We supply moving equipment to rail-vehicle works and heavy-assembly plants. Their trolleys are pulled by forklift trucks today, which need a driver and do not fit the aisles.

We request a design for a line-following tugger AGV.

1. Volume: 60 a year.
2. It follows a floor line without a driver. Off the line, one person on foot drives it.
3. It moves a 30,000 kg trolley on swivel castors, with a rolling resistance of 2%. Starting pull: 18,632 N.
4. Speed: 6 km/h empty, and at least 2.4 km/h with the full load.
5. The trolleys have 1,150 mm clear between their castors and 430 mm clear under the frame. We will make the mating part and weld it into the frame, level with its underside. The trolley must not swing behind the tug.
6. Size: at most 2,000 mm long and 1,150 mm wide, through doors 2,400 mm high. Its status signal must be seen over loads 1,800 mm high.
7. The line has curves of 5 m radius. Empty, the tug must turn round within a circle of 4 m.
8. Mass ready to run: at most 1,600 kg, for our customers' goods lifts.
9. It covers 2 km between charges, half of it with the full load, and recharges in 10 hours from a 230 V socket. One fitter with a workshop hoist changes the battery.
10. It works indoors on dry concrete, among people on foot, to ISO 3691-4. An emergency stop must not tip the empty tug, and the brake must hold against the starting pull.
11. The maker is a plate-working and machining shop. Its mill holds nothing longer than about 1 m. We will not have press dies or injection moulds made.

## Design

**Grip comes before power**

Polyurethane on dry concrete gives a friction of about 0.6. A pull of 18.6 kN therefore needs 18.6 / 0.6 = 31 kN on the driven wheel. Ballast would have to put 3,160 kg there, almost twice the permitted mass of the whole tug. So the tug borrows weight: it lifts on the trolley, and part of the load presses the drive wheel down.

A short tug with its rear wheels ahead of the coupling fails, because weight on the coupling would then lift the drive wheel. Two low legs reach under the trolley instead, each with a roller at its tip. The drive wheel stands 1,407 mm ahead of the rollers and the coupling 837 mm ahead of them, so 837 / 1,407 = 59% of the coupling load reaches the drive wheel. Lift pressure keeps that load at 4,800 kg as long as a trolley is coupled. With 3,500 kg the tyre would grip only about 15 kN, and the brake could not hold a starting pull.

A starting pull puts about 14 kN on each leg roller, and steady travel 11.4. The rollers are therefore rated 14 kN at 2.7 km/h; with a rating of 12 the tug could start only at a creep. A lighter trolley could be pulled faster, so the controller holds the tug to 2.7 km/h while any is coupled.

**One wheel that drives and steers**

Steady travel needs (30,000 + 1,434) × 9.81 × 0.02 = 6.17 kN. A 5 kW, 48 V motor gives 33 N m up to 1,450 rpm. Through 34.6:1 at 93%, on a wheel of 343 mm, that is 6.19 kN at 2.7 km/h. Its 110 N m peak gives 20.6 kN. A peak of 100 would give 18.75, about 1% less than a start takes.

Laid flat beside the wheel, motor and brake would reach about 570 mm from the steering axis, and the permitted half width is 575. The motor therefore stands upright on that axis. A helical pair of 14 and 103 teeth steps sideways to a bought 10:47 spiral bevel set.

The main wheel bearing, a 32213, sits inside the tread's width, so the wheel load has a short lever on it. A 33211 in the gear cover holds the shaft's other end. Shims set mesh and end play without pulling a press fit.

The gear housing is sand cast in ductile iron GJS-600. At 60 a year a pattern is reasonable, and one casting gives the oil rooms, neck and bearing bosses. When the loaded wheel slides sideways, the neck sees an estimated 285 MPa, still to be tested. That rules out grey iron.

**Turning a loaded tyre on the spot**

Standing with 4,800 kg on the coupling, the wheel carries about 38.8 kN. Scrubbing a 127 mm tread round takes roughly 0.6 × 38,800 × 0.127 / 4 = 740 N m. A 1 kW servo with a 50:1 gearbox drives a 17-tooth pinion on the 103-tooth slewing ring, 303:1 in all. It gives 850 N m rated and 1,330 N m peak.

The range is 95 degrees each way, which lets the tug pivot about its leg rollers. A steel block meets fixed teeth at 98.6 degrees. With so small a range, slip rings are unnecessary. The motor phases hang in a slack loop, and the signal leads cross the steering axis, where steering only bends them.

**A coupling that keeps the trolley square**

On swivel castors nothing but the tug guides the trolley. A single pin would let it swing, so two pins of 70 mm stand 280 mm apart. Lowered, their tips are 383 mm above the floor and pass under the frame. Their shoulders rise from 290 to 540 mm.

A 63 mm cylinder at 160 bar gives 49.9 kN, against 47.1 kN of load and about 1.4 kN of carriage. The carriage runs on four rollers in two 190 mm mast channels. The load hangs 175 mm behind the rollers, which puts 47.1 × 0.175 / 0.32 / 2 = 12.9 kN on each. A full pull at full lock twists the pins by an estimated 21 kN m and adds 21 / 0.394 / 2 = 26.6 kN. That makes 39.5 kN, and an estimated 41 at worst, on a roller rated 59. Acetal pads with picked shims take the side force and the scatter of the welded mast.

**A welded frame that never goes on the mill**

The body is S355 plate, 20 mm thick, laser cut and welded. Machining the gear seats in the finished frame would need a larger mill. So the slewing-ring seat and the bores for steering drive and heading encoder lie in a loose 25 mm drive plate. It is milled on its own, then dowelled and held by eight M12 screws under the welded deck. The wheel load presses it against that deck.

Covers are 3 mm sheet, folded. The console and pinion guards are printed in PA12, which needs no mould.

**Stopping without tipping**

The empty tug's centre of mass lies an estimated 168 mm behind the drive wheel and 499 mm high, so it tips at 0.34 g. The brake therefore has two stages. The 16 N m stage gives 16 × 34.6 / 0.1715 = 3.2 kN, or 0.23 g. The 80 N m stage joins at once unless the coupling is found unloaded. Together they hold 19.3 kN.

Two scanners look forward from the front corners, and two look back over the legs. Driverless steering is held to 20 degrees, which gives a radius of 1,407 / sin 20° = 4.1 m at the drive wheel. Beyond that the tug moves only by a hold-to-run key on the radio remote, at 0.3 m/s.

**Battery and wiring**

Four 12 V, 120 Ah blocks weigh 132 kg. They sit high in the body, in a tray that rolls out to the right. A plunger catches it after 322 mm, with its weight still 133 mm inside the last roller. The fitter screws an eye bolt into the tray's post, takes up the sling, and only then removes the keeper bar. Leads of 50 mm² run through a 200 A fuse, a hand disconnect and two contactors in series.

**Assembly and service**

The chassis is welded and coated first. Then come the drive plate, legs, castors and wheel housing. The drive unit is built on the bench and raised from below. Steering drive, carriage, power pack, controls, battery and covers follow. The front panel comes off with its battery leads still connected, and shims over the castors are drawn out as the tyre wears.

**Check against the brief**

- **Volume:** no dies or moulds are needed, but the shop's hours for 60 a year have yet to be worked out. The large plates' edges are broken by hand, which costs bench time.
- **Line following and driving on foot:** provided for; to be tested. The radio's hand transmitter is bought as a set with the receiver, and has levers for speed and steering and the hold-to-run key.
- **Steady pull:** not shown yet. 6.19 against 6.17 kN leaves almost nothing over, and the 93% in it is a guess. The gears' loss must be measured before release; if it is any higher, the motor needs more rated torque.
- **Starting pull:** close on paper at the trolleys' 430 mm, but not proven. A start takes 18.63 kN, and 1,434 × 9.81 × 0.02 = 0.28 to roll the tug itself, 18.9 in all. The motor gives 20.6, but grip sets a lower limit. The wheel carries 28.0 kN from the coupling and 12.4 from the tug, less 1.6 on the castors and 6.1 that the pull lifts off. That leaves 32.7, which grips 0.6 × 32.7 = 19.6 kN, with the castor shims drawn out in step with tyre wear. At the top of the lift the wheel would keep 31.2 and grip only 18.7. If the tug weighs under 1,350 kg, ballast to the left and right of its centre of mass must make that up, for a grip of 0.6 × 32.0 = 19.2 kN at 430 mm. The 93% and the 0.6 are guesses, and the brake's hold rests on the 0.6 too, so a pull test must still confirm them. With a friction under 18.9 / 32.7 = 0.58, the tyre must change, or the coupling load rise, which needs stronger leg rollers.
- **Speed:** met on the straight when empty, at 6.0 km/h. The 2.7 with the full load rests on the steady pull above. A new tyre needs 3,210 rpm for the 6.0. Worn by 8 mm it would do only 5.7 at that, and needs 3,210 × 343 / 327 = 3,370 rpm, so the motor is rated to 3,400. The fitter enters the tyre's new diameter in the controller when he draws out a shim. In a driverless 5 m curve, the limit of 0.3 m/s on the flanks' sideways speed leaves 0.3 × 5 / 1.66 = 0.9 m/s, or 3.2 km/h. There the 6 km/h is missed, until scanners on the flanks allow a higher limit.
- **Trolley fit:** met. The legs are 1,030 mm wide over both and 147 high. Only 62 mm lie between the pin axes and the coupling's screw heads, so the mating part must sit right at the trolley's front edge.
- **Size:** met, 1,793 mm long, 1,039 wide over screw heads and 2,102 high. The signal lens starts at 2,012.
- **Turning:** met. The curve needs 16.3 degrees. Turning round on the spot, the empty tug sweeps a circle of 3.57 m, but only under the hold-to-run key.
- **Mass:** to be weighed. The pieces add up to an estimated 1,434 kg, against 1,600. Leads, hoses and gear oil are not counted in that.
- **Range:** to be tested. One loaded kilometre takes 6.17 kN × 1,000 m = 1.7 kWh at the wheel, or about 2.4 of the battery's nominal 5.8. Fully loaded all the way, 2 km is doubtful.
- **Recharging:** 120 Ah at 20 A takes 6 hours plus the final charge; to be tested.
- **Battery change:** provided for; to be tried with one fitter.
- **Brake:** met on paper for the empty stop, 0.23 g before gear friction against 0.34. Against the starting pull of 18.6 kN the brake holds 19.3, and the tyre grips 19.6 at 430 mm. That rests on the 4,800 kg, which put 38.8 kN on the drive wheel standing and 36.8 in steady travel. The wheel's maker has still to confirm both, and until then the hold is not assured. An unladen trolley of less than about 2 × 4,800 = 9,600 kg would be lifted off its front castors by that load. It needs a lower pressure, which I can set only once I know what the trolleys themselves weigh.
- **ISO 3691-4:** missed so far, and still to be assessed. No scanner sees the flanks, so the motion monitor also holds their sideways speed under 0.3 m/s. A flank can still crush someone against a wall, so a safety scanner on each side must stop the tug before it touches; the swing of the trolley's tail has to be worked out and guarded too. Where these scanners sit and how far they look depends on the stopping distance with 30,000 kg and on the trolleys' length and width, which I have still to ask for. The model below has no such guard yet, and its release waits for it.
- **Maker's mill:** met for milling; no piece on it is longer than the 990 mm drive deck. The walls and leg extensions are over 1 m long and must be drilled and reamed on a radial drill.

One more point is open. The front sill is 25 mm above the floor and 255 mm ahead of the wheel, so a ramp that starts at more than about 5 degrees would touch it, and a flatter one once the tyre has worn. Please tell me of any ramps on the tug's routes; for steeper ones, which it could not climb with the full load, the sill and the leg roots must be cut higher.

design.py (build123d, millimetres) builds the pieces and their assembly, and ends with product, the parts list, where each made piece names the folder of its shop programs. Its other words: bodies: what moves as one, the first standing still; joins: how the copies of a body hold; joints: a tree, each at 0 in the pose drawn; stops: copies that meet at the end of a range; couples: gears, screws, belts and cables; rolls: how it runs on the floor; cables: drawn only; order: each copy with the way it comes from, and how far; show: about six seconds of the product at work; along: threaded on before the wire is fixed; carries: the load of its use; yearly: how many are made in a year; spec: the ratings, loads, sizes and flows of such a product; drives: what moves each axis; tools: tool points with their payload; unit: two parts of one bought reducer or screw; tolerances: datums, sizes and fits that matter, by piece. Part 1 of 5:

FILE: design.py
"""Line-following tugger AGV: one steered drive wheel, two outrigger legs and a hydraulic coupling mast."""

import math
from functools import cache
from typing import NamedTuple

from build123d import *


UP, DOWN, RIGHT, LEFT, BACK, FRONT = (0, 0, 1), (0, 0, -1), (1, 0, 0), (-1, 0, 0), (0, 1, 0), (0, -1, 0)
SIDES = (1, -1)
CUT = Mode.SUBTRACT
PITCH = {3: 0.5, 4: 0.7, 5: 0.8, 6: 1, 8: 1.25, 10: 1.5, 12: 1.75, 14: 2, 16: 2, 20: 2.5}
CLEAR = {3: 3.4, 4: 4.5, 5: 5.5, 6: 6.6, 8: 9, 10: 11, 12: 13.5, 14: 15.5, 20: 22}
SUNK_HEAD = 2.24  # ISO 10642 head, in diameters
CLINCH = {4: (5.4, 7.9, 2), 5: (6.4, 8.7, 2), 6: (8.7, 11, 4)}  # self-clinching nuts: shank, body, height


class Holes(NamedTuple):
    """Like holes. kind: plain, stopped (plain and blind), tapped (through), blind (tapped), sunk, counterbored or reamed."""
    at: list
    along: tuple
    d: float
    depth: float
    kind: str = "plain"
    head: tuple = ()  # countersink diameter, or counterbore diameter and depth
    pitch: float = 0


class Turned(NamedTuple):
    """A round piece as (diameter, z) or (diameter, z, chamfer) corners, z rising; grooves are (diameter, from, to), and a waist is that with a corner radius."""
    outside: list
    inside: list = []
    grooves: list = []
    waists: list = []


class Keyed(NamedTuple):
    """A shaft end with its DIN 6885 key, which sinks into the shaft; the hub's keyway rises above it."""
    d: float
    width: float
    height: float
    length: float
    sink: float
    rise: float


class Gear(NamedTuple):
    module: float
    teeth: int
    span: tuple
    helix: float = 0
    backlash: float = 0.2
    shift: float = 0

    @property
    def radius(self):
        return self.module * self.teeth / 2 / math.cos(math.radians(self.helix))

    @property
    def tip(self):
        return 2 * (self.radius + (1 + self.shift) * self.module)

    def twist(self, rise):
        return math.degrees(rise * math.tan(math.radians(self.helix)) / self.radius)


class Bevel(NamedTuple):
    """One wheel of a spiral bevel pair at right angles. Its cone opens toward +z from the apex, and a tooth gap lies at the first angle."""
    teeth: int
    mate: int
    addendum: float
    apex: float
    first: float
    hand: int

    @property
    def reach(self):
        return BEVEL_MODULE * math.hypot(self.teeth, self.mate) / 2

    def cone(self, above=0):
        """The half angle of the cone that lies so far above the pitch cone at the heel."""
        return math.atan2(self.teeth, self.mate) + math.atan2(above, self.reach)

    def corner(self, inward, above):
        """(radius, z) of a point on that cone, so far in from the heel."""
        return (self.reach - inward) * math.sin(self.cone(above)), self.apex + (self.reach - inward) * math.cos(self.cone(above))


def polar(radius, angle, centre=(0, 0)):
    return centre[0] + radius * math.cos(math.radians(angle)), centre[1] + radius * math.sin(math.radians(angle))


def circle_of(count, radius, first=0, centre=(0, 0)):
    return [polar(radius, first + k * 360 / count, centre) for k in range(count)]


def corners_of(u, v, centre=(0, 0)):
    return [(centre[0] + a * u, centre[1] + b * v) for a, b in ((1, 1), (-1, 1), (-1, -1), (1, -1))]


def pair_of(u, centre=(0, 0)):
    return [(centre[0] + s * u, centre[1]) for s in SIDES]


def at_x(x, points):
    return [(x, u, v) for u, v in points]


def at_y(y, points):
    return [(u, y, v) for u, v in points]


def at_z(z, points):
    return [(u, v, z) for u, v in points]


def clearance(at, along, screw, depth):
    return Holes(at, along, CLEAR[screw], depth)


def clinched(at, along, screw, depth):
    return Holes(at, along, CLINCH[screw][0], depth)


def countersunk(at, along, screw, depth):
    return Holes(at, along, CLEAR[screw], depth, "sunk", (SUNK_HEAD * screw,))


# ---------------------------------------------------------------- body
HALF_WIDTH, DEPTH, TOP = 515, 555, 1100
SHOULDER, ROOF_HALF = 1040, 363
SLOPE = math.degrees(math.atan2(TOP - SHOULDER, HALF_WIDTH - ROOF_HALF))
WALL, SIDE, PLATE, SKIN, SKIN_BEND = 20, 20, 25, 3, 3
INSIDE, REAR = HALF_WIDTH - SIDE, DEPTH - WALL
WELD_ROOM = 10  # what is bolted in keeps so far from the inner corners, which fillets of 8 fill
EDGE_BREAK = 0.3  # outer plates, legs and covers: their cut outlines are broken on both faces with a hand beveller, before folding, welding and coating
BAY_Y = (WALL + WELD_ROOM, REAR - WELD_ROOM)
SILL, REAR_SILL, WALL_STEP = 25, 35, 995
SIDE_TOP = (850, 826)  # front, rear
OPENING_HALF, OPENING_TOP, NOTCH_TOP, FOOT = 252, 448, 173, 41
TOE_T, TOE_TOP = 6, 225
WINDOW_HALF, WINDOW_Z = 455, (535, 975)  # service window behind the front panel
LIGHT_Y, LIGHT_NOTCH, LIGHT_TOP, LIGHT_PITCH = 400, 110, 58, 80
EYE_X, EYE_WIDTH, EYE_HOLE, EYE_LENGTH, EYE_AT = 225, 70, 32, 135, [(55, 1132), (602, 1118)]
DRIVE_LOW, DRIVE_HALF = 480, 285  # the drive plate is machined loose, and bolted under the welded deck
DRIVE_TOP = DRIVE_LOW + PLATE
DECK_TOP, DECK_OPENING = DRIVE_TOP + WALL, (500, 392, (0, 294))
DRIVE_BOLTS = [p for x, y in ((125, 56), (185, 56), (75, 507), (235, 507)) for p in pair_of(x, (0, y))]
DRIVE_DOWELS = [(268, 220), (-268, 400)]
DRIVE_FIXTURE = [(-x, y) for x, y in DRIVE_DOWELS]  # these holes and the dowels' hold the plate on the mill's table
VENTS, VENT_WAY, VENT_BOLTS = pair_of(100, (0, 1045)), (80, 40), pair_of(52)  # they air the battery
FANS, FAN_WAY, FAN_BOLTS = [(-335, 750), (400, 750)], 124, corners_of(69, 69)  # one blows in and one out, past motor and controllers

# ---------------------------------------------------------------- legs
LEG_X, LEG_T, LEG_BEND = 430, 10, 12
ROOT_HALF, ROOT_TOP, ROOT_END, ROOT_NOSE = 85, 147, 985, 1031
EXTENSION_HALF, EXTENSION_START, EXTENSION_END, LEG_TIP = 73, 575, 1612, 1713
EXTENSION_TOP, EXTENSION_LOW = ROOT_TOP - LEG_T, 55
NOSE_HIGH, NOSE_LOW = (EXTENSION_END, EXTENSION_TOP - LEG_T - LEG_BEND), (1708, 76)
NOSE_ANGLE = math.degrees(math.atan2(NOSE_HIGH[1] - NOSE_LOW[1], NOSE_LOW[0] - NOSE_HIGH[0]))
LEG_BOLTS = corners_of(28, 72, (0, 850))
WELD_STEP, WELD_GAP, BELLY_END = 4, 0.1, 1450  # strips close both channels to boxes
BELLY_LOW, HEEL_LOW, HEEL_T, HEEL_END = EXTENSION_LOW + WELD_STEP, REAR_SILL + WELD_STEP, 15, 720
HEEL_SCREWS = pair_of(42, (0, 615))  # they take up the play and carry the extension's heel
RIB_X, RIB_DEPTH = LEG_X - ROOT_HALF + (LEG_T - WALL) / 2, (100, 40)  # behind the root's inner flange
ROLLER_Y, ROLLER_D, ROLLER_LENGTH, AXLE_D = 1662, 85, 120, 25
ROLLER_BEARING = (AXLE_D, 52, 15)  # 6205
SPACER_D, SPACER_LENGTH = 32, EXTENSION_HALF - LEG_T - ROLLER_LENGTH / 2 - 0.5

# ---------------------------------------------------------------- wheel housing, castors and sensors
ARCH_HALF, ARCH_T, ARCH_LINTEL, ARCH_RELIEF = 212, 15, 402, (145, 432)
CHEEK_X, CHEEK_Y, CHEEK_LOW = 262, (WALL + 2 + ARCH_T, BAY_Y[1]), 158
CHEEK_SLOTS = [(130, 205), (288, 205)]
CHEEK_BOLTS_Y = (130, 310, 490)
BUFFER_AT, BUFFER_D, BUFFER_LENGTH = (232, 385), 36, 55
CASTOR_AT, CASTOR_HEIGHT, CASTOR_D, CASTOR_TRAIL, CASTOR_BOLTS = (380, 230), 180, 125, 25, corners_of(70, 52.5)  # they take the roll of a steered pull
CASTOR_PLATE, CASTOR_TREAD = (175, 140), (3, 53)  # the top plate, and each of the twin wheels from the middle
SHELF_T, CASTOR_SHIM, CASTOR_SHIMS = 20, 2, 4  # a shim is drawn out over each castor for every 2 that the drive tyre wears
SCANNER_AT, SCANNER_TOP, SCANNER_BOLTS, BRACKET_T = (365, 68), 146, corners_of(40, 17, (0, 12)), 4
SCANNER_HANGERS = pair_of(35, (0, 205))
REAR_SCANNER_RISE, SCANNER_GLANDS = 91, pair_of(462, (0, 218))  # a second pair looks back over the legs
GUARD_T, GUARD_Y, GUARD_Z, GUARD_NOSE, GUARD_BOLTS = 6, (24, 250), (35, 112), 212, [(192, 180), (226, 180)]
SHOE, SHOE_BOLT = (36, 46, 10), (230, 48)  # a wear shoe behind each guard's nose stands level with the sill
READER_Y, READER_TOP, READER_BOLTS, READER_HANGERS = 514, 95, pair_of(60), pair_of(40, (0, 135))

# ---------------------------------------------------------------- drive unit, about the steering axis
STEER_Y, STEER_RANGE = 255, 95
WHEEL_D, WHEEL_WIDTH, RIM_D, WHEEL_PILOT = 343, 127, 267, 70
AXLE = WHEEL_D / 2
WEB_X, WHEEL_BOLTS = (-62, -46), circle_of(6, 56)  # the wheel is dished, so that the main bearing stands inside its tread
PAN_R, PAN_LOW, PAN_TOP, PAN_FLOOR, PAN_WALL, DRAFT = 200, 348, 405, 361, 24, 1.1
LID_T, LID_SPIGOT = 20, 4
LID_TOP = PAN_TOP + LID_T
MOTOR_FOOT = LID_TOP + LID_SPIGOT
MOTOR_PINION = Gear(2, 14, (371, 403), 15, shift=0.35)
HELICAL_WHEEL = Gear(2, 103, (373, 401), -15, shift=-0.35)
LAY = MOTOR_PINION.radius + HELICAL_WHEEL.radius  # bevel pinion's axis
LOBE_R, LOBE_ROOM, PINION_WALL_R, PINION_ROOM = 131, 111, 70, 40
BEVEL_MODULE, BEVEL_FACE, BEVEL_DEPTH, BEVEL_PRESSURE, BEVEL_SPIRAL, BEVEL_BACKLASH = 5, 40, (8.5, 9.4), 24, 35, 0.3  # working and whole depth
BEVEL_PINION = Bevel(10, 47, 6.1, AXLE, 18, 1)
CROWN_WHEEL = Bevel(BEVEL_PINION.mate, BEVEL_PINION.teeth, BEVEL_DEPTH[0] - BEVEL_PINION.addendum, LAY, 90, -1)
CROWN_HUB, CROWN_WEB = (100, 166), (146, 164)
CASE_R, CASE_ROOM, CASE_X, CASE_FLOOR, NECK_HALF = 142, 122, (69, 175), 81, (72, 105)
NECK_RIB, NECK_RIB_X = 136, (75, 95)  # from the crown wheel case up to the pan, in front and behind
NOSE_X, NOSE_D, CARRIER_D, CARRIER_X, CARRIER_FLANGE, CARRIER_BOLTS = 50, (200, 212), 150, (-28, 83), (196, 10), circle_of(10, 87)
LIP_D, SEAL, SEAL_X, BEARING_X, CAGE_ROOM = 82, (75, 100, 10), -25, -10, (106, 88)  # room for the cages behind both cups
WHEEL_BEARING, COVER_BEARING, PINION_BEARING = (65, 120, 32.75), (55, 100, 35), (35, 72, 28)  # 32213, 33211, 33207
GRIP, CONE_GRIP, CONE_PLAY = 0.04, 0.02, 0.01  # interference of cups and of fixed cones; the cones that are set by a nut slide
SHIM, PINION_SHIM = 1, 0.5  # picked at assembly, and changed without pulling a press fit: they set the bevel mesh and the wheel shaft's end play
WHEEL_SEAT, COVER_SEAT, PINION_SEAT = (bearing[1] - GRIP for bearing in (WHEEL_BEARING, COVER_BEARING, PINION_BEARING))
SLEEVE_X, COVER_BEARING_X = (BEARING_X + WHEEL_BEARING[2], CROWN_HUB[0] - SHIM), CROWN_HUB[1] + SHIM
REGISTER_D, REGISTER_DEPTH, LEAD_IN, COVER_T = 248, 10, 1.5, 14
COVER_BOLTS, DRAIN_AT = circle_of(8, 133, 22.5), (0, -100)
LEVEL_ANGLE, LEVEL_Z = -36.5, 384  # with the lobe steered to the front, oil is filled here until it runs back: the helical wheel then dips
OIL_WAYS, OIL_WAY_LOW = [(LAY - 34, s * 61) for s in SIDES], 268  # they join both gear rooms
BREATHER_AT, CALM_WAY = (-115, 0), (20, PAN_FLOOR + 6)  # over the calm pocket, and the width and floor of the way there
CARTRIDGE_D, CARTRIDGE_Z, CARTRIDGE_SEAT, CARTRIDGE_FLANGE, PAD_D = 86, (292, 370), 363, 128, 152
CARTRIDGE_BOLTS = [polar(53, s * a) for s in SIDES for a in (50, 90, 130)]
LID_BOLTS = [polar(188, s * a) for s in SIDES for a in (56.25, 78.75, 123.75, 168.75)] + [polar((LOBE_R + LOBE_ROOM) / 2, a, (LAY, 0)) for a in (-55, -18, 18, 55)]
LID_DOWELS, DOWEL_POSITION = [polar(188, s * 101.25) for s in SIDES], 0.04  # in housing and plate their holes are finished in one set-up with the gear's bore, and lie in this zone
MOTOR_R, MOTOR_SPIGOT, MOTOR_FLANGE, MOTOR_TOP, MOTOR_BOLTS = 95, 110, 16, 690, circle_of(4, 107.5, 45)
FIN_COUNT, FIN_R, FIN_LOW = 24, 104, 520
BRAKE_TOPS, ENCODER_TOP, TERMINAL_X, TERMINAL_Z = (760, 795), 820, 119, 650  # holding stage, stopping stage
MOTOR_SHAFT, REDUCER_SHAFT = Keyed(22, 6, 6, 28, 3.5, 2.8), Keyed(25, 8, 7, 40, 4, 3.3)  # the pinion's shank, plugged into the rotor; DIN 748
SHANK_Z, SHANK_SCREW = (MOTOR_PINION.span[1], 437), 8
SPLINE = (6, 28, 34, 7)  # ISO 14: count, minor, major, width
SPLINE_SLOT = (SPLINE[2] + 0.08, SPLINE[3] + 0.02)  # the hub's H10 and H9
GEAR_RECESS, RECESS_D, PINION_THREAD, PINION_NUT = 389, 64, (24, 1.5), (32, 42, 13)  # the nut's flats, flange and height
SHAFT_SPLINE = Gear(1.5, 41, (87, CROWN_HUB[1] - 3), backlash=0.1)
SHAFT_WAIST = (57.5, 72, SHAFT_SPLINE.span[0], 6)  # run-out of the spline
SHAFT_FLANGE, SHAFT_END, SHAFT_THREAD, SHAFT_NUT = (150, -30), 217, (50, 1.5), (70, 14)
STOP_R, STOP_WIDTH, STOP_BOLTS = 112.5, 50, [(0, s * 14) for s in SIDES]
DECK_HOLE_R, TOOTH_R, TOOTH_ANGLES = 130, 108, (112, 150)  # the stop block meets a tooth at 98.6 degrees; at 45 the motor lifts out

# ---------------------------------------------------------------- steering
RING_GEAR = Gear(4, 103, (LID_TOP, LID_TOP + 46), backlash=0.3)
RING_BORE, RING_SPLIT, RING_RECESS = 260, 333, 4
RING_DOWEL, GREASE_AT, RING_SCREW_WAYS = polar(147, 22.5), polar(147, -22.5), circle_of(2, 184, -30)  # each ring screw is steered under a way to be retightened
OUTER_BOLTS, INNER_BOLTS = circle_of(16, 184), circle_of(16, 147, 11.25)
STEERING_PINION = Gear(4, 17, (428, 474), backlash=0.3)
ENCODER_GEAR = Gear(4, 17, (456, 466), backlash=0.3)
STEERING_ANGLE, HEADING_ANGLE, REDUCER_RATIO = 135, 45, 50
MESH = RING_GEAR.radius + STEERING_PINION.radius
STEERING_AT, HEADING_AT = (polar(MESH, a, (0, STEER_Y)) for a in (STEERING_ANGLE, HEADING_ANGLE))
REDUCER_SPIGOT, REDUCER_FLANGE, REDUCER_BOLTS, REDUCER_TOP, STEERING_TOP = 110, (115, 12), circle_of(4, 65, 45), 635, 825
HEADING_SHAFT, HEADING_PILOT, HEADING_FACE, HEADING_TOP = Keyed(10, 3, 3, 16, 1.8, 1.4), (36, 10), 486, 561  # 58 mm safety encoder with clamping flange
HEADING_HUB, HEADING_BOLTS = (30, HEADING_FACE - HEADING_PILOT[1] - 0.5), circle_of(3, 24)
HEADING_BORE = (ENCODER_GEAR.span[0], HEADING_HUB[1])
CUP_SPIGOT, CUP_FLANGE, CUP_BOLTS = 80, (116, 8), circle_of(4, 50, 45)
GEAR_GUARD_T, GEAR_GUARD_BOLTS = 4, [polar(72, s * 45) for s in SIDES]
WASHER_D, WASHER_T, PIN_HEAD, END_SCREW, END_THREAD = 38, 9, 6, 10, 22  # DIN 332-2 centre thread of a 25 shaft

# ---------------------------------------------------------------- lift
CHANNEL, CHANNEL_TOP = (190, 70, 20), 965
MAST_X, MAST_Y, MAST_FOOT = 245, DEPTH + CHANNEL[0] / 2, REAR_SILL + 5
MAST_DOWELS_Z = (250, 880)  # dowels in the rear wall hold the channels parallel while they are welded
MAST_BASE = MAST_FOOT + PLATE
STROKE, BORE, ROD, PIN_D = 250, 63, 40, 30
LUG_HEIGHT, LUG_WIDTH, LUG_X = 50, 70, 21
LOW_PIN, CYLINDER_LENGTH = MAST_BASE + LUG_HEIGHT, 450
HIGH_PIN = LOW_PIN + CYLINDER_LENGTH
CARRIAGE_HALF, CARRIAGE_Y, CARRIAGE_Z = 162, (DEPTH + 7, MAST_Y + 50), (100, 715)
CARRIAGE_X = CARRIAGE_HALF - PLATE
GUIDE_Z, GUIDE_D, GUIDE_WIDTH, GUIDE_STUD, GUIDE_REACH = (150, 470), 149, 45, (60, 20), 58.5  # level with the pins, they share pull, payload and 21 kN m of steering: 41 kN on one at most
PAD_Z, SIDE_PAD_D = (310, 672), 80  # the pads take the side force of a steered pull
PAD_SHIM, PAD_PLAY = 3, 0.5  # each pad's shim is picked, from 0.5 to 6, to leave this play in the welded mast, and is changed as the pad wears
PAD_LENGTH = MAST_X - CHANNEL[2] - CARRIAGE_HALF - PAD_SHIM - PAD_PLAY
PAD_THREAD, PAD_SHOULDER, PAD_HEAD = (12, 18), (16, 25), (24, 11)  # ISO 7379 shoulder screw, which is tightened on the steel, not on the pad
PIN_WAY = 42  # each cylinder pin goes in straight, through the mast or the carriage
CHANNEL_FIXTURE = pair_of(52, (0, LUG_HEIGHT))  # these holes hold a channel on the mill's table
COUPLING_FACE, COUPLING_SIZE, COUPLING_LOW = CARRIAGE_Y[1] + PLATE, (2 * CARRIAGE_HALF, 200), 160
COUPLING_BOLTS = [(x, COUPLING_LOW + z) for x in (-80, 0, 80) for z in (35, 165)]
ARM_ROUND, ARM_TOP, HITCH_Y, HITCH_SPIGOT, HITCH_BOLTS = 62, 260, 825, 50, circle_of(4, 41, 45)
HITCHES = pair_of(140)  # two pins hold the load square, so that tug and load steer as one
MAST_GUARD_Y, MAST_GUARD_Z = (685, DEPTH + CHANNEL[0] + SKIN_BEND), (690, CHANNEL_TOP)
MAST_GUARD_BOLTS = [(MAST_GUARD_Y[0] + 20, z) for z in (MAST_GUARD_Z[0] + 30, MAST_GUARD_Z[1] - 30)]
SWITCHES = [(CARRIAGE_X + PLATE / 2, CARRIAGE_Z[0] + z) for z in (20, STROKE - 5)]
HOSE_WAYS, HOSE_WAY_D = pair_of(110, (0, 580)), 30
PACK_AT, PACK_BOLTS, PACK_BLOCK = (385, 315), corners_of(68, 55), 150
TRANSDUCERS, TRANSDUCER_THREAD, TRANSDUCER_HEIGHT = [(-38, s * 18) for s in SIDES], (14, 12), 55  # both in the lifting line

# ---------------------------------------------------------------- battery
BLOCK, BLOCK_PITCH, BLOCK_GAP, BATTERY_Y, WELL, POST = (173, 330, 210), 174, 30, 333, (45, 26), 6
TRAY_HALF, TRAY_HEIGHT, TRAY_LOW, TRAY_END_T = (366, 171), 120, 853, 6
RAIL_T, RAIL_HALF, RAIL_Z, RAIL_GAP = 12, INSIDE - 1, (818, 862, 895), TRAY_HALF[1] + 2  # underside, top at the mouth, top behind the step that stops the tray
RAIL_END_T, RAIL_END_LOW, RAIL_POST = 12, 685, 846
RAILS_Y = [BATTERY_Y + s * (RAIL_GAP + RAIL_T) for s in (-1, 1)]  # their outer faces
RAIL_BOLT = (INSIDE - RAIL_END_T / 2, (RAIL_Z[0] + RAIL_POST) / 2)
TRACK_ROLLER = (32, 14, 12, 25)  # KR 32: diameter, width, stud and its length
TRACK_ROLLERS = [(-320 + 155 * k, TRAY_LOW - TRACK_ROLLER[0] / 2) for k in range(6)]
TRAY_EAR, TRAY_BOLTS = (17, 30), pair_of(RAIL_GAP + RAIL_T / 2, (0, 27))
PLUNGER_AT, TRAY_TRAVEL = (295, 22), 322  # it catches the tray at home, and at the end of its travel, with its weight 133 inside the last roller
TRAY_POST, TRAY_TENON, TRAY_POST_TOP, SLING_THREAD = 60, 30, 236, (10, 20)  # over the centre of mass, for a DIN 580 eye bolt
KEEPER_X, KEEPER_Z = TRAY_TRAVEL + WALL / 2, (1067, 1077, 1085, 1095)  # its seat, underside, screws and top: it stops the post and holds the tray down until that hangs in the sling
GRIP_D, GRIP_SPAN, GRIP_REACH, GRIP_BEND, GRIP_Z = 12, 160, 62, 18, 55
STRAP_WIDTH, STRAP_BOLTS, STRAP_TOP = 60, pair_of(14, (0, 100)), 3 * SKIN + BLOCK[2]
TRAY_PLUG_AT, TRAY_PLUG, TRAY_STUDS = (270, 82), (108, 70, 33), [(-15, s * 17.45) for s in SIDES]
FUSE_AT, FUSE_BOLTS = (90, 82), pair_of(58)
TERMINAL_Y, TERMINAL_TOP, LINK_T = 142, SKIN + BLOCK[2] - WELL[1] + POST, 3
BLOCKS_X = sorted(s * ((BLOCK_GAP + BLOCK[0]) / 2 + k * BLOCK_PITCH) for s in SIDES for k in range(2))

# ---------------------------------------------------------------- electrics
HEAT_PLATE_X, HEAT_PLATE_Z, HEAT_PLATE_T = (-105, 315), (600, 828), 8
HEAT_PLATE_BOLTS = [(x, z) for x in (HEAT_PLATE_X[0] + 14, HEAT_PLATE_X[1] - 14) for z in (HEAT_PLATE_Z[0] + 14, HEAT_PLATE_Z[1] - 14)]
TRACTION_AT, TRACTION_SIZE = (25, 718), (230, 165, 75)
SERVO_AT, SERVO_SIZE = (230, 718), (150, 130, 60)
PANEL_X, PANEL_FACE, PANEL_FOOT, PANEL_TOP = (-430, 250), 91, 40, 935
PANEL_BOLTS = [(x, 58) for x in (-400, -90, 220)]
DIN_RAILS, DIN_HEIGHT = {"Din rail": ((-215, 760), 400), "Upper din rail": ((145, 885), 200)}, 7.5  # EN 60715, 35 x 7.5: middle and length
MODULES = {"Safety controller": ("Din rail", -371, 78, 80), "Vehicle controller": ("Din rail", -270, 120, 60), "Radio receiver": ("Din rail", -160, 70, 50), "Converter": ("Din rail", -80, 60, 75),
           "Motion monitor": ("Upper din rail", 90, 45, 60), "Key relay": ("Upper din rail", 135, 36, 60), "Brake module": ("Upper din rail", 190, 66, 60)}  # rail, x, width, depth
CONTACTORS, CONTACTOR_BOLTS = pair_of(55, (135, 640)), pair_of(42)
BRANCH_AT, BRANCH_SIZE, BRANCH_BOLTS = (48, 770), (90, 70, 35), pair_of(38)
CLAMP_AT, CLAMP_SIZE, CLAMP_BOLTS, LEAD_PITCH = (205, 300), (80, 30, 26), pair_of(32), 18
GUIDE_AT, LEAD_GUIDE, LEAD_GUIDE_BOLTS, SIGNAL_PITCH = (-120, STEER_Y), (56, 20, 20), pair_of(22), 8  # it holds the head's signal leads opposite the phases, and above them
LEAD_ARM, LEAD_ARM_BOLTS = (40, 143, 290), pair_of(10, (GUIDE_AT[0], BATTERY_Y - RAIL_GAP - RAIL_T / 2))  # under the front rail: width, from, to
CROSSING, HEAD_BOX_X = RAIL_Z[0] + LEAD_GUIDE[2] / 2, (42, 62)  # those leads cross the steering axis at this height to the head's terminal box, so that steering only bends them
PANEL_WAYS, WAY = [(-190, 687), (140, 770), (-200, 833)], (70, 40)
HORN_AT, HORN_BOLTS = (-90, 610), pair_of(48)
BOARD_AT, BOARD_SIZE, BOARD_T, BOARD_BOLTS, STANDOFF = (-290, 610), (160, 90), 1.6, corners_of(75, 40), 12
BOARD_PLUG_X, BOARD_PLUG_Y = (-66, *range(-38, 68, 15)), -27  # first pins: supply and CAN, then the eight channels
CHARGER_AT, CHARGER_SIZE, CHARGER_BOLTS = (-385, 290), (160, 280, 90), corners_of(60, 128)
INLET_AT, EARTH_AT, MAST_CABLE_AT, DECK_WAYS = (-380, 640), (-260, 640), (-460, 760), pair_of(INSIDE, (0, 60))

# ---------------------------------------------------------------- covers and fittings
PANEL_CREST = (210, 192, 6)  # the raised middle of the front panel's top edge
PANEL_SCREWS = pair_of(113, (0, 1007)) + pair_of(237, (0, 1007)) + pair_of(492, (0, 912))
FRAME_SCREWS = [(44, 705), (513, 705)]
GLAND_AT, GLAND_THREAD, LOCK_AT = (287, 1025), 40, (28, 818)
BAND_HALF, BAND_Y, BAND_Z, BAND_BEND, BAND_SPLAY = 475, -58, (OPENING_TOP - SKIN, 672), 15, 25
BAND_SCREWS = [(s * x, -20) for s in SIDES for x in (105, 198, 291)]
BAND_TAB, BAND_TAB_SCREWS, LEDGE_HALF, LEDGE_Y = 200, pair_of(165, (0, WALL / 2)), 305, -34
HANDLE_Z, HANDLE_BOLTS, HANDLE_PROUD, HANDLE_SEAT = 604, pair_of(45), 22, 14
PLUG_X, PLUG_Z, PLUG_NOTCH, PLUG_BOLTS, PLUG_WAY = 370, (640, 745, 820, 893), (53, 635, 598), pair_of(58, (0, 726)), 585
SEAM, ROOF_BEND = 256, 6
ROOF_SCREWS = {"cover": (-440, -150, 150), "hatch": (300, 440)}
HATCH_PINS = [(275, y) for y in (WALL / 2, DEPTH - WALL / 2)]  # flush studs that keep the unscrewed hatch in its place
TOP_PULLS, SIDE_PULL, PULL = [(300, 197), (300, 396)], (434, 952), (46, 62)
BEACON_AT, BEACON_D, BEACON_Z, BEACON_BOLTS = (-285, 395), (150, 135), (68, 206), circle_of(3, 50, 90)
LENS_THREAD, LENS_FLUTES = (120, 10), 24  # the thread's diameter and length
CONSOLE_AT, CONSOLE_SIZE, CONSOLE_BOLTS = (58, 118), (186, 206, 28), corners_of(52, 52)
DISPLAY_Y, DISPLAY, STOP_Y = -14, (84, 56, 6), 66
BUTTON_HOLE, BUTTONS = 22.3, {"Key switch": (-315, 90), "Mode selector": (-250, 130), "Reset button": (-200, 130)}  # IEC 60947-5-1
CONTACT_BLOCK = (40, 30, 43)  # under key switch, selector and reset button, clear of the battery's way
AERIAL_AT, AERIAL_BOLTS, AERIAL_LENGTH, MARKER_AT = (442, 70), pair_of(26), 230, (440, 510)
BADGE_AT, BADGE, BADGE_SLANT = (272, 745), (383, 105, 2), 8
POLE_AT, POLE_TUBE, POLE_Z, POLE_PLATE = -470, (42, 3), (830, 1505), (90, 160, 8)
POLE_Y = DEPTH + POLE_PLATE[2] + POLE_TUBE[0] / 2
POLE_BOLTS = corners_of(33, 60, (0, POLE_PLATE[1] / 2))
COLLAR_Z, POLE_ROD, ROD_Z = (1474, 1519, 1536), (22, 4), (1400, 1837)
HEAD_D, HEAD_Z = 84, (1807, 2012, 2082, 2102)


def on_roof(x, y, under=0):
    """A point of the top cover's face, or so far under it, and the face's normal."""
    lean = math.radians(math.copysign(SLOPE, x)) if abs(x) > ROOF_HALF else 0
    normal = Vector(math.sin(lean), 0, math.cos(lean))
    return Vector(x, y, TOP - max(abs(x) - ROOF_HALF, 0) * math.tan(math.radians(SLOPE))) - normal * under, normal


def roof_holes(points, d, depth, kind="plain", under=0):
    return [Holes([tuple(p)], tuple(-n), d, depth, kind) for p, n in (on_roof(x, y, under) for x, y in points)]


def moved(points, to):
    return [(u + to[0], v + to[1]) for u, v in points]


def turned_by(points, angle):
    return [polar(math.hypot(u, v), math.degrees(math.atan2(v, u)) + angle) for u, v in points]


def feet_of(size):
    return corners_of(size[0] / 2 - 10, size[1] / 2 - 10)


# ---------------------------------------------------------------- holes, by piece
WALL_EDGE = roof_holes([(x, WALL / 2) for xs in ROOF_SCREWS.values() for x in xs], 6, 12, "blind", SKIN) + roof_holes(HATCH_PINS[:1], 7, 16, "stopped", SKIN)
WALL_EDGE += [Holes([(KEEPER_X + WALL / 2, WALL / 2, KEEPER_Z[0])], DOWN, 8, 16, "blind")]
MAST_DOWELS = [p for z in MAST_DOWELS_Z for p in pair_of(MAST_X - CHANNEL[2] / 2, (0, z))]
HANGERS = [p for s in SIDES for p in moved(SCANNER_HANGERS, (s * SCANNER_AT[0], 0))]
FRONT_WALL_HOLES = [
    Holes(at_y(0, PANEL_SCREWS), BACK, 6, 12, "blind"),
    Holes(at_y(WALL, HANGERS), FRONT, 6, 12, "blind"),
    Holes(at_z(OPENING_TOP, BAND_TAB_SCREWS), UP, 6, 12, "blind"), *WALL_EDGE]
REAR_WALL_HOLES = [
    Holes(at_y(0, HEAT_PLATE_BOLTS + READER_HANGERS + [EARTH_AT]), BACK, 6, 12, "blind"),
    Holes(at_y(WALL, moved(POLE_BOLTS, (POLE_AT, POLE_Z[0])) + moved(HANGERS, (0, REAR_SCANNER_RISE))), FRONT, 6, 12, "blind"),
    Holes(at_y(WALL, SWITCHES), FRONT, 18, WALL, "tapped", pitch=1),
    Holes(at_y(WALL, MAST_DOWELS), FRONT, 8, WALL, "reamed"),
    Holes(at_y(WALL, [INLET_AT]), FRONT, 20, WALL, "tapped", pitch=1.5),
    Holes(at_y(0, [MAST_CABLE_AT, *SCANNER_GLANDS]), BACK, 16, WALL, "tapped", pitch=1.5),
    Holes(at_y(WALL, [p for at in VENTS for p in moved(VENT_BOLTS, at)] + [p for at in FANS for p in moved(FAN_BOLTS, at)]), FRONT, 5, 12, "blind"), *WALL_EDGE]
SIDE_PLATE_HOLES = [
    clearance(at_x(SIDE, FRAME_SCREWS), LEFT, 8, SIDE),
    Holes(at_z(LIGHT_TOP, [(SIDE / 2, LIGHT_Y + s * LIGHT_PITCH / 2) for s in SIDES]), UP, 5, 12, "blind")]
CHEEK_BOLTS = [(s * (CHEEK_X + WALL / 2), y) for s in SIDES for y in CHEEK_BOLTS_Y]
DECK_HOLES = [
    clearance(at_z(WALL, CHEEK_BOLTS), DOWN, 12, WALL),
    Holes(at_z(0, DRIVE_BOLTS), UP, 12, WALL, "tapped"),
    Holes(at_z(0, DRIVE_DOWELS), UP, 8.2, WALL),
    Holes(at_z(WALL, moved(PACK_BOLTS, PACK_AT) + moved(CHARGER_BOLTS, CHARGER_AT) + PANEL_BOLTS), DOWN, 8, WALL, "tapped")]
DRIVE_PLATE_HOLES = [
    clearance(at_z(PLATE, moved(INNER_BOLTS, (0, STEER_Y))), DOWN, 12, PLATE),
    clearance(at_z(0, DRIVE_BOLTS), UP, 12, PLATE),
    clearance(at_z(PLATE, CHEEK_BOLTS), DOWN, 12, PLATE),
    Holes(at_z(PLATE, DRIVE_DOWELS), DOWN, 8, PLATE, "reamed"),
    Holes(at_z(PLATE, DRIVE_FIXTURE), DOWN, 8, PLATE),
    Holes(at_z(PLATE, moved(REDUCER_BOLTS, STEERING_AT)), DOWN, 8, PLATE, "tapped"),
    Holes(at_z(PLATE, moved(CUP_BOLTS, HEADING_AT) + moved(CLAMP_BOLTS, CLAMP_AT)), DOWN, 6, 12, "blind"),
    Holes(at_z(PLATE, moved([RING_DOWEL], (0, STEER_Y))), DOWN, 8.2, PLATE),
    Holes(at_z(PLATE, moved([GREASE_AT], (0, STEER_Y))), DOWN, 8, PLATE, "tapped", pitch=1),
    Holes(at_z(0, [p for at, a in ((STEERING_AT, STEERING_ANGLE), (HEADING_AT, HEADING_ANGLE)) for p in moved(turned_by(GEAR_GUARD_BOLTS, a), at)]), UP, 5, 12, "blind")]
GEAR_GUARD_HOLES = clearance(at_z(DRIVE_LOW - GEAR_GUARD_T, GEAR_GUARD_BOLTS), UP, 5, GEAR_GUARD_T)
CUP_HOLES = [clearance(at_z(DRIVE_TOP + CUP_FLANGE[1], CUP_BOLTS), DOWN, 6, CUP_FLANGE[1]), countersunk(at_z(HEADING_FACE - CUP_FLANGE[1], HEADING_BOLTS), UP, 4, CUP_FLANGE[1])]
HEEL_HOLES = [Holes(at_z(0, HEEL_SCREWS), UP, 16, HEEL_T, "tapped")]
LEG_ROOT_HOLES = [countersunk(at_z(ROOT_TOP, LEG_BOLTS), DOWN, 10, LEG_T)]
EXTENSION_HOLES = [Holes(at_z(EXTENSION_TOP, LEG_BOLTS), DOWN, 10, LEG_T, "tapped"),
                   Holes([(EXTENSION_HALF, ROLLER_Y, ROLLER_D / 2)], LEFT, AXLE_D, 2 * EXTENSION_HALF, "reamed")]
ARCH_HOLES = [Holes(at_y(0, pair_of(BUFFER_AT[0], (0, BUFFER_AT[1]))), BACK, 8, ARCH_T, "tapped")]
CHEEK_HOLES = [Holes(at_z(DRIVE_LOW, [(WALL / 2, y) for y in CHEEK_BOLTS_Y]), DOWN, 12, 24, "blind"), Holes(at_x(0, GUARD_BOLTS), RIGHT, 8, WALL, "tapped")]
SHELF_HOLES = [Holes(at_z(SHELF_T, CASTOR_BOLTS), DOWN, 10, SHELF_T, "tapped")]
SHOE_HOLES = [Holes([(0, 0, 0)], BACK, 8, SHOE[2], "tapped")]
SCANNER_BRACKET_HOLES = [clearance(at_z(SCANNER_TOP + BRACKET_T, moved(SCANNER_BOLTS, (0, SCANNER_AT[1]))), DOWN, 5, BRACKET_T),
                         clearance(at_y(WALL + BRACKET_T, SCANNER_HANGERS), FRONT, 6, BRACKET_T)]
READER_BRACKET_HOLES = [clearance(at_z(READER_TOP + SKIN, moved(READER_BOLTS, (0, READER_Y - 4))), DOWN, 5, SKIN),
                        clearance(at_y(REAR - SKIN, READER_HANGERS), BACK, 6, SKIN)]
HOUSING_TOP_HOLES = [Holes(at_z(PAN_TOP, LID_BOLTS), DOWN, 10, 20, "blind"), Holes(at_z(PAN_TOP, LID_DOWELS), DOWN, 8, 12, "reamed"),
                     Holes(at_z(CARTRIDGE_SEAT, moved(CARTRIDGE_BOLTS, (LAY, 0))), DOWN, 6, 16, "blind")]
HOUSING_SIDE_HOLES = [Holes(at_x(CASE_X[1], moved(COVER_BOLTS, (0, AXLE))), LEFT, 8, 19, "blind"), Holes(at_x(CARRIER_X[1], moved(CARRIER_BOLTS, (0, AXLE))), LEFT, 10, 18, "blind")]
HOUSING_OIL_HOLES = [Holes([(*polar(LOBE_R, LEVEL_ANGLE, (LAY, 0)), LEVEL_Z)], (*polar(-1, LEVEL_ANGLE), 0), 16, LOBE_R - LOBE_ROOM + 1, "tapped", pitch=1.5),
                     Holes(at_z(CARTRIDGE_SEAT, OIL_WAYS), DOWN, 10, CARTRIDGE_SEAT - OIL_WAY_LOW, "stopped")]
LID_HOLES = [Holes(at_z(LID_T, LID_BOLTS), DOWN, CLEAR[10], LID_T, "counterbored", (18, 11)), Holes(at_z(LID_T, OUTER_BOLTS), DOWN, 12, LID_T, "tapped"),
             Holes(at_z(LID_T, LID_DOWELS), DOWN, 8.05, LID_T, "reamed")]
SPIGOT_HOLES = [Holes(at_z(LID_T + LID_SPIGOT, MOTOR_BOLTS), DOWN, 10, LID_T + LID_SPIGOT, "tapped"),
                Holes(at_z(LID_T + LID_SPIGOT, [BREATHER_AT]), DOWN, 12, LID_T + LID_SPIGOT, "tapped", pitch=1.5),
                countersunk(at_z(0, moved(STOP_BOLTS, (STOP_R, 0))), UP, 12, LID_T + LID_SPIGOT)]
CARRIER_HOLES = [clearance(at_z(CARRIER_X[1] + CARRIER_FLANGE[1], CARRIER_BOLTS), DOWN, 10, CARRIER_FLANGE[1])]
MOTOR_PINION_HOLES = [countersunk([(0, 0, MOTOR_PINION.span[0])], UP, SHANK_SCREW, SHANK_Z[1] - MOTOR_PINION.span[0])]
STOP_BLOCK_HOLES = [Holes(at_z(0, STOP_BOLTS), UP, 12, 24, "blind")]
COVER_HOLES = [clearance(at_z(COVER_T, COVER_BOLTS), DOWN, 8, COVER_T), Holes(at_z(COVER_T, [DRAIN_AT]), DOWN, 12, COVER_T + 8, "tapped", pitch=1.5)]
CARTRIDGE_HOLES = [countersunk(at_z(CARTRIDGE_Z[1], CARTRIDGE_BOLTS), DOWN, 6, CARTRIDGE_Z[1] - CARTRIDGE_SEAT - PINION_SHIM)]
SHAFT_HOLES = [Holes(at_z(WEB_X[1], WHEEL_BOLTS), UP, 14, SHAFT_FLANGE[1] - WEB_X[1], "tapped")]
HUB_SCREW_Z = (ENCODER_GEAR.span[1] + HEADING_HUB[1]) / 2
ENCODER_GEAR_HOLES = [Holes([(HEADING_HUB[0] / 2, 0, HUB_SCREW_Z)], LEFT, 4, (HEADING_HUB[0] - HEADING_SHAFT.d) / 2 + 1, "tapped")]
WASHER_HOLES = [countersunk([(0, 0, WASHER_T)], DOWN, END_SCREW, WASHER_T)]
CHANNEL_HOLES = [Holes([(s * (y - MAST_Y), 0, z - MAST_BASE) for s in SIDES for y, z in MAST_GUARD_BOLTS], BACK, 6, 12, "blind"),
                 *[Holes([(s * CHANNEL[0] / 2, CHANNEL[2] / 2, z - MAST_BASE) for z in MAST_DOWELS_Z], (-s, 0, 0), 8.2, 14, "stopped") for s in SIDES],
                 Holes(at_y(0, CHANNEL_FIXTURE), BACK, 8, CHANNEL[2])]
MAST_GUARD_HOLES = [clearance(at_x(s * (MAST_X + SKIN), MAST_GUARD_BOLTS), (-s, 0, 0), 6, SKIN) for s in SIDES]
CARRIAGE_CHEEK_HOLES = [Holes([(PLATE, MAST_Y, z) for z in PAD_Z], LEFT, PAD_THREAD[0], PLATE, "tapped")]
CARRIAGE_PLATE_HOLES = [Holes(at_y(PLATE, COUPLING_BOLTS), FRONT, 20, PLATE, "tapped")]
COUPLING_PLATE_HOLES = [clearance(at_y(PLATE, COUPLING_BOLTS), FRONT, 20, PLATE)]
ARM_HOLES = [clearance(at_z(PLATE, [p for at in HITCHES for p in moved(HITCH_BOLTS, at)]), DOWN, 10, PLATE)]
HITCH_HOLES = [Holes(at_z(0, HITCH_BOLTS), UP, 10, 18, "blind")]
RAIL_HOLES = [Holes(at_y(0, TRACK_ROLLERS), BACK, TRACK_ROLLER[2], RAIL_T, "reamed"), Holes(at_y(0, moved([PLUNGER_AT], (0, TRAY_LOW))), BACK, 16, RAIL_T, "tapped", pitch=1.5),
              Holes([(TRAY_HALF[0], RAIL_T / 2, TRAY_LOW + TRAY_BOLTS[0][1])], LEFT, 6, 14, "blind"),
              Holes([(x, RAIL_T / 2, RAIL_Z[0]) for x, _ in LEAD_ARM_BOLTS], UP, 5, 10, "blind")]
LEAD_ARM_HOLES = [clearance(at_z(0, LEAD_ARM_BOLTS), UP, 5, BRACKET_T), Holes(at_z(BRACKET_T, moved(turned_by(LEAD_GUIDE_BOLTS, 90), GUIDE_AT)), DOWN, 4, BRACKET_T, "tapped")]
RAIL_END_HOLES = [Holes(at_x(0, FRAME_SCREWS), RIGHT, 8, RAIL_END_T, "tapped"),
                  Holes([(RAIL_END_T / 2, RAILS_Y[0], RAIL_BOLT[1])], FRONT, 6, 10, "blind"),
                  Holes([(RAIL_END_T / 2, RAILS_Y[1], RAIL_BOLT[1])], BACK, 6, BAY_Y[1] - RAILS_Y[1], "tapped")]
TRAY_POST_HOLES = [Holes([(WALL / 2, 0, TRAY_POST_TOP)], DOWN, *SLING_THREAD, "blind")]
KEEPER_HOLES = [clearance(at_z(KEEPER_Z[2], [(WALL / 2, WALL / 2), (WALL / 2, DEPTH - WALL / 2)]), DOWN, 8, KEEPER_Z[2] - KEEPER_Z[0])]
TRAY_HOLES = [Holes(at_y(-TRAY_HALF[1], moved(TRAY_STUDS, TRAY_PLUG_AT) + moved(FUSE_BOLTS, FUSE_AT)), BACK, 6, SKIN)]
TRAY_END_HOLES = [Holes(at_x(TRAY_END_T, STRAP_BOLTS), LEFT, 5, TRAY_END_T, "tapped")]
TRAY_FIXING = Holes(at_x(TRAY_END_T, TRAY_BOLTS), LEFT, 7.5, TRAY_END_T)
HEAT_PLATE_HOLES = [clearance(at_y(0, HEAT_PLATE_BOLTS), BACK, 6, HEAT_PLATE_T),
                    Holes(at_y(0, moved(feet_of(TRACTION_SIZE), TRACTION_AT) + moved(feet_of(SERVO_SIZE), SERVO_AT)), BACK, 5, HEAT_PLATE_T, "tapped")]
DIN_BOLTS = {name: pair_of(length / 2 - 12) for name, (_, length) in DIN_RAILS.items()}
PANEL_FEET = [p for at in CONTACTORS for p in moved(CONTACTOR_BOLTS, at)] + moved(HORN_BOLTS, HORN_AT) + moved(BRANCH_BOLTS, BRANCH_AT)
CONTROL_PANEL_HOLES = [clinched(at_y(PANEL_FACE, PANEL_FEET + [p for name, (at, _) in DIN_RAILS.items() for p in moved(DIN_BOLTS[name], at)]), BACK, 5, BRACKET_T),
                       Holes(at_y(PANEL_FACE, moved(BOARD_BOLTS, BOARD_AT)), BACK, 4.2, BRACKET_T, "reamed")]
CONTROL_PANEL_FOOT = clearance(at_z(DECK_TOP + BRACKET_T, PANEL_BOLTS), DOWN, 8, BRACKET_T)
FRONT_PANEL_HOLES = [clinched(at_z(BAND_Z[1] - SKIN, BAND_SCREWS), DOWN, 6, SKIN), clinched(at_y(-SKIN, moved(PLUG_BOLTS, (PLUG_X, 0))), BACK, 6, SKIN)]
FRONT_PANEL_FIXING = clearance(at_y(-SKIN, PANEL_SCREWS), BACK, 6, SKIN)
BAND_HOLES = [clearance(at_z(BAND_Z[1], BAND_SCREWS), DOWN, 6, SKIN), clearance(at_z(BAND_Z[0], BAND_TAB_SCREWS), UP, 6, SKIN),
              clearance(at_y(BAND_Y + SKIN, moved(HANDLE_BOLTS, (0, HANDLE_Z))), FRONT, 6, SKIN)]

ROOF_FIXING = {name: roof_holes([(x, y) for x in xs for y in (WALL / 2, DEPTH - WALL / 2)], 7.5, SKIN) for name, xs in ROOF_SCREWS.items()}
BEACON_FIXING = clearance(at_z(TOP - SKIN, moved(BEACON_BOLTS, BEACON_AT)), UP, 5, SKIN)
CONSOLE_FIXING = clearance(at_z(TOP - SKIN, moved(CONSOLE_BOLTS, CONSOLE_AT)), UP, 4, SKIN)
HATCH_HOLES = roof_holes([(AERIAL_AT[0] + u * math.cos(math.radians(SLOPE)), AERIAL_AT[1]) for u, _ in AERIAL_BOLTS], CLINCH[4][0], SKIN)
HATCH_PIN_HOLES = roof_holes(HATCH_PINS, 6, SKIN)
POLE_PLATE_HOLES = [clearance(at_y(POLE_PLATE[2], POLE_BOLTS), FRONT, 6, POLE_PLATE[2])]
COLLAR_SCREW_Z = (COLLAR_Z[1] + COLLAR_Z[2]) / 2
COLLAR_HOLES = [Holes([(0, 20, COLLAR_SCREW_Z)], FRONT, 6, 10, "tapped")]


# ---------------------------------------------------------------- turned profiles
def headed_pin(d, length, play):
    """The head bears on z = 0; the far end is tapped for an end washer."""
    return Turned([(WASHER_D, -PIN_HEAD, 1), (WASHER_D, 0), (d - play, 0), (d - play, length, 1)])


def entering(gear):
    """The rim of a gear whose teeth have a lead-in at their lower ends."""
    return [(gear.tip, gear.span[0], 2), (gear.tip, gear.span[1])]


AXLE_LENGTH, PIN_LENGTH = 2 * EXTENSION_HALF + 1, 2 * (LUG_X + WALL) + 1
ROLLER_AXLE, CYLINDER_PIN = headed_pin(AXLE_D, AXLE_LENGTH, 0.04), headed_pin(PIN_D, PIN_LENGTH, 0.25)
AXLE_HOLES, PIN_HOLES = ([Holes([(0, 0, length)], DOWN, END_SCREW, END_THREAD, "blind")] for length in (AXLE_LENGTH, PIN_LENGTH))
END_WASHER = Turned([(WASHER_D, 0, 0.3), (WASHER_D, WASHER_T, 1)])
NUT_X = COVER_BEARING_X + COVER_BEARING[2]
WHEEL_JOURNAL, COVER_JOURNAL = WHEEL_BEARING[0] + CONE_GRIP, COVER_BEARING[0] - CONE_PLAY
WHEEL_SHAFT = Turned(  # from quenched and tempered bar
    [(WHEEL_PILOT - 0.05, WEB_X[0] + 2, 1), (WHEEL_PILOT - 0.05, WEB_X[1]), (SHAFT_FLANGE[0], WEB_X[1], 1), (*SHAFT_FLANGE, 1), (SEAL[0], SHAFT_FLANGE[1], 1), (SEAL[0], BEARING_X, 1),
     (WHEEL_JOURNAL, BEARING_X), (WHEEL_JOURNAL, SLEEVE_X[0] + 8), (SHAFT_SPLINE.tip, SLEEVE_X[0] + 10), (SHAFT_SPLINE.tip, SHAFT_SPLINE.span[1]), (COVER_JOURNAL, SHAFT_SPLINE.span[1]),
     (COVER_JOURNAL, NUT_X - 0.5, 0.5), (SHAFT_THREAD[0], NUT_X - 0.5), (SHAFT_THREAD[0], SHAFT_END, 1.2)],
    grooves=[(47.8, NUT_X - 0.5, NUT_X + 2.5)], waists=[SHAFT_WAIST])
SHAFT_SLEEVE = Turned([(78, x, 0.5) for x in SLEEVE_X], [(WHEEL_BEARING[0] + 0.1, x, 1) for x in SLEEVE_X])
O_RING, O_RING_Z, CARRIER_RING, CARRIER_RING_X = (243, 3), -4, (145, 3), 64
CARRIER = Turned(
    [(CARRIER_D - 1, CARRIER_X[0], 2), (CARRIER_D - 1, NOSE_X - 2), (CARRIER_D - 0.1, NOSE_X), (CARRIER_D - 0.1, CARRIER_X[1]), (CARRIER_FLANGE[0], CARRIER_X[1], 0.5),
     (CARRIER_FLANGE[0], CARRIER_X[1] + CARRIER_FLANGE[1], 0.5)],
    [(LIP_D, CARRIER_X[0], 0.5), (LIP_D, SEAL_X), (SEAL[1], SEAL_X), (SEAL[1], SEAL_X + SEAL[2], 1), (CAGE_ROOM[0], SEAL_X + SEAL[2]), (CAGE_ROOM[0], BEARING_X),
     (WHEEL_SEAT, BEARING_X), (WHEEL_SEAT, SLEEVE_X[0]), (WHEEL_BEARING[1] + 2, SLEEVE_X[0] + 2), (WHEEL_BEARING[1] + 2, CARRIER_X[1] + CARRIER_FLANGE[1], 1)],
    [(CARRIER_RING[0], CARRIER_RING_X - 2, CARRIER_RING_X + 2)])
COVER_INSIDE, COVER_CUP, COVER_FLOOR = (x - CASE_X[1] for x in (COVER_BEARING_X, NUT_X, SHAFT_END + 2))
GEAR_COVER = Turned(
    [(REGISTER_D - 0.08, COVER_INSIDE, 1), (REGISTER_D - 0.08, 0), (2 * CASE_R, 0, 0.5), (2 * CASE_R, COVER_T, 3), (136, COVER_T), (112, COVER_FLOOR + 7)],
    [(COVER_SEAT, COVER_INSIDE, 1), (COVER_SEAT, COVER_CUP), (CAGE_ROOM[1], COVER_CUP), (CAGE_ROOM[1], COVER_FLOOR), (0, COVER_FLOOR)],
    [(O_RING[0], O_RING_Z - 2, O_RING_Z + 2)])
SPACER_Z = (CARTRIDGE_Z[0] + PINION_BEARING[2], CARTRIDGE_Z[1] - PINION_BEARING[2])
CARTRIDGE = Turned(
    [(CARTRIDGE_D - 0.04, CARTRIDGE_Z[0], 1), (CARTRIDGE_D - 0.04, CARTRIDGE_SEAT + PINION_SHIM), (CARTRIDGE_FLANGE, CARTRIDGE_SEAT + PINION_SHIM, 0.5), (CARTRIDGE_FLANGE, CARTRIDGE_Z[1], 0.5)],
    [(PINION_SEAT, CARTRIDGE_Z[0], 0.5), (PINION_SEAT, SPACER_Z[0]), *[(62, z) for z in SPACER_Z], (PINION_SEAT, SPACER_Z[1]), (PINION_SEAT, CARTRIDGE_Z[1], 0.5)])
PINION_SPACER = Turned([(42, z, 0.3) for z in SPACER_Z], [(PINION_BEARING[0] + 0.1, z, 0.5) for z in SPACER_Z])  # its length sets the preload, and the nut is drawn up solid
MOTOR_PINION_BLANK = Turned([*[(MOTOR_PINION.tip, z) for z in MOTOR_PINION.span], (MOTOR_SHAFT.d - 0.01, SHANK_Z[0]), (MOTOR_SHAFT.d - 0.01, SHANK_Z[1], 1)])
STEERING_PINION_BLANK = Turned(entering(STEERING_PINION), [(REDUCER_SHAFT.d, z, 0.5) for z in STEERING_PINION.span])
HELICAL_BLANK = Turned(
    [(44, CARTRIDGE_Z[1], 0.5), (44, HELICAL_WHEEL.span[0]), *[(HELICAL_WHEEL.tip, z) for z in HELICAL_WHEEL.span]],
    [(SPLINE[1], CARTRIDGE_Z[1], 0.5), (SPLINE[1], GEAR_RECESS), (RECESS_D, GEAR_RECESS), (RECESS_D, HELICAL_WHEEL.span[1], 1)])
ENCODER_BLANK = Turned(
    [*entering(ENCODER_GEAR), (HEADING_HUB[0], ENCODER_GEAR.span[1]), (*HEADING_HUB, 0.5)],
    [(HEADING_SHAFT.d, z, 0.5) for z in HEADING_BORE])
SIDE_PAD = Turned([(SIDE_PAD_D, 0, 1), (SIDE_PAD_D, PAD_LENGTH, 3)], [
    (PAD_SHOULDER[0] + 0.2, 0, 0.5), *[(d, PAD_SHOULDER[1] - 0.2) for d in (PAD_SHOULDER[0] + 0.2, PAD_HEAD[0] + 2)], (PAD_HEAD[0] + 2, PAD_LENGTH, 0.5)])
ENCODER_CUP = Turned(
    [(CUP_SPIGOT - 0.05, HEADING_FACE - CUP_FLANGE[1], 1), (CUP_SPIGOT - 0.05, DRIVE_TOP), (CUP_FLANGE[0], DRIVE_TOP, 0.5), (CUP_FLANGE[0], DRIVE_TOP + CUP_FLANGE[1], 0.5)],
    [(HEADING_PILOT[0], HEADING_FACE - CUP_FLANGE[1], 0.5), (HEADING_PILOT[0], HEADING_FACE), (62, HEADING_FACE), (62, DRIVE_TOP + CUP_FLANGE[1], 1)])
HITCH = Turned([(HITCH_SPIGOT - 0.05, -23, 1), (HITCH_SPIGOT - 0.05, 0), (110, 0, 0.5), (110, 30, 2), (76, 30), (70, 33), (70, 88), (30, 123)])
POLE_COLLAR = Turned([(54, COLLAR_Z[0], 1), (54, COLLAR_Z[1], 2), (40, COLLAR_Z[1]), (40, COLLAR_Z[2], 1)],
                     [(POLE_TUBE[0] + 0.3, COLLAR_Z[0], 0.5), (POLE_TUBE[0] + 0.3, POLE_Z[1]), (POLE_ROD[0] + 0.2, POLE_Z[1]), (POLE_ROD[0] + 0.2, COLLAR_Z[2], 0.5)])


# ================================================================ features
def facing(point, normal, across=None):
    """A place whose z points along the normal."""
    normal = Vector(normal)
    across = Vector(across or (BACK if abs(normal.X) > 0.9 else RIGHT))
    return Location(Plane(tuple(point), x_dir=across - normal * across.dot(normal), z_dir=normal))


def outline(corners):
    """A face through (u, v) or (u, v, radius) corners."""
    spots, runs = [Vector(*c[:2]) for c in corners], []
    for k, corner in enumerate(corners):
        here = spots[k]
        if len(corner) < 3 or not corner[2]:
            runs.append([here])
            continue
        back, on = (spots[k - 1] - here).normalized(), (spots[(k + 1) % len(spots)] - here).normalized()
        half = math.radians(back.get_angle(on)) / 2
        reach = corner[2] / math.tan(half)
        runs.append([here + back * reach, here + (back + on).normalized() * (corner[2] / math.sin(half) - corner[2]), here + on * reach])
    edges = []
    for run, after in zip(runs, runs[1:] + runs[:1]):
        if len(run) == 3:
            edges.append(Edge.make_three_point_arc(*run))
        if (after[0] - run[-1]).length > 1e-6:
            edges.append(Edge.make_line(run[-1], after[0]))
    face = Face(Wire(edges))
    return face if face.normal_at().Z > 0 else -face


def both_sides(half):
    return half + [(-c[0], *c[1:]) for c in reversed(half)]
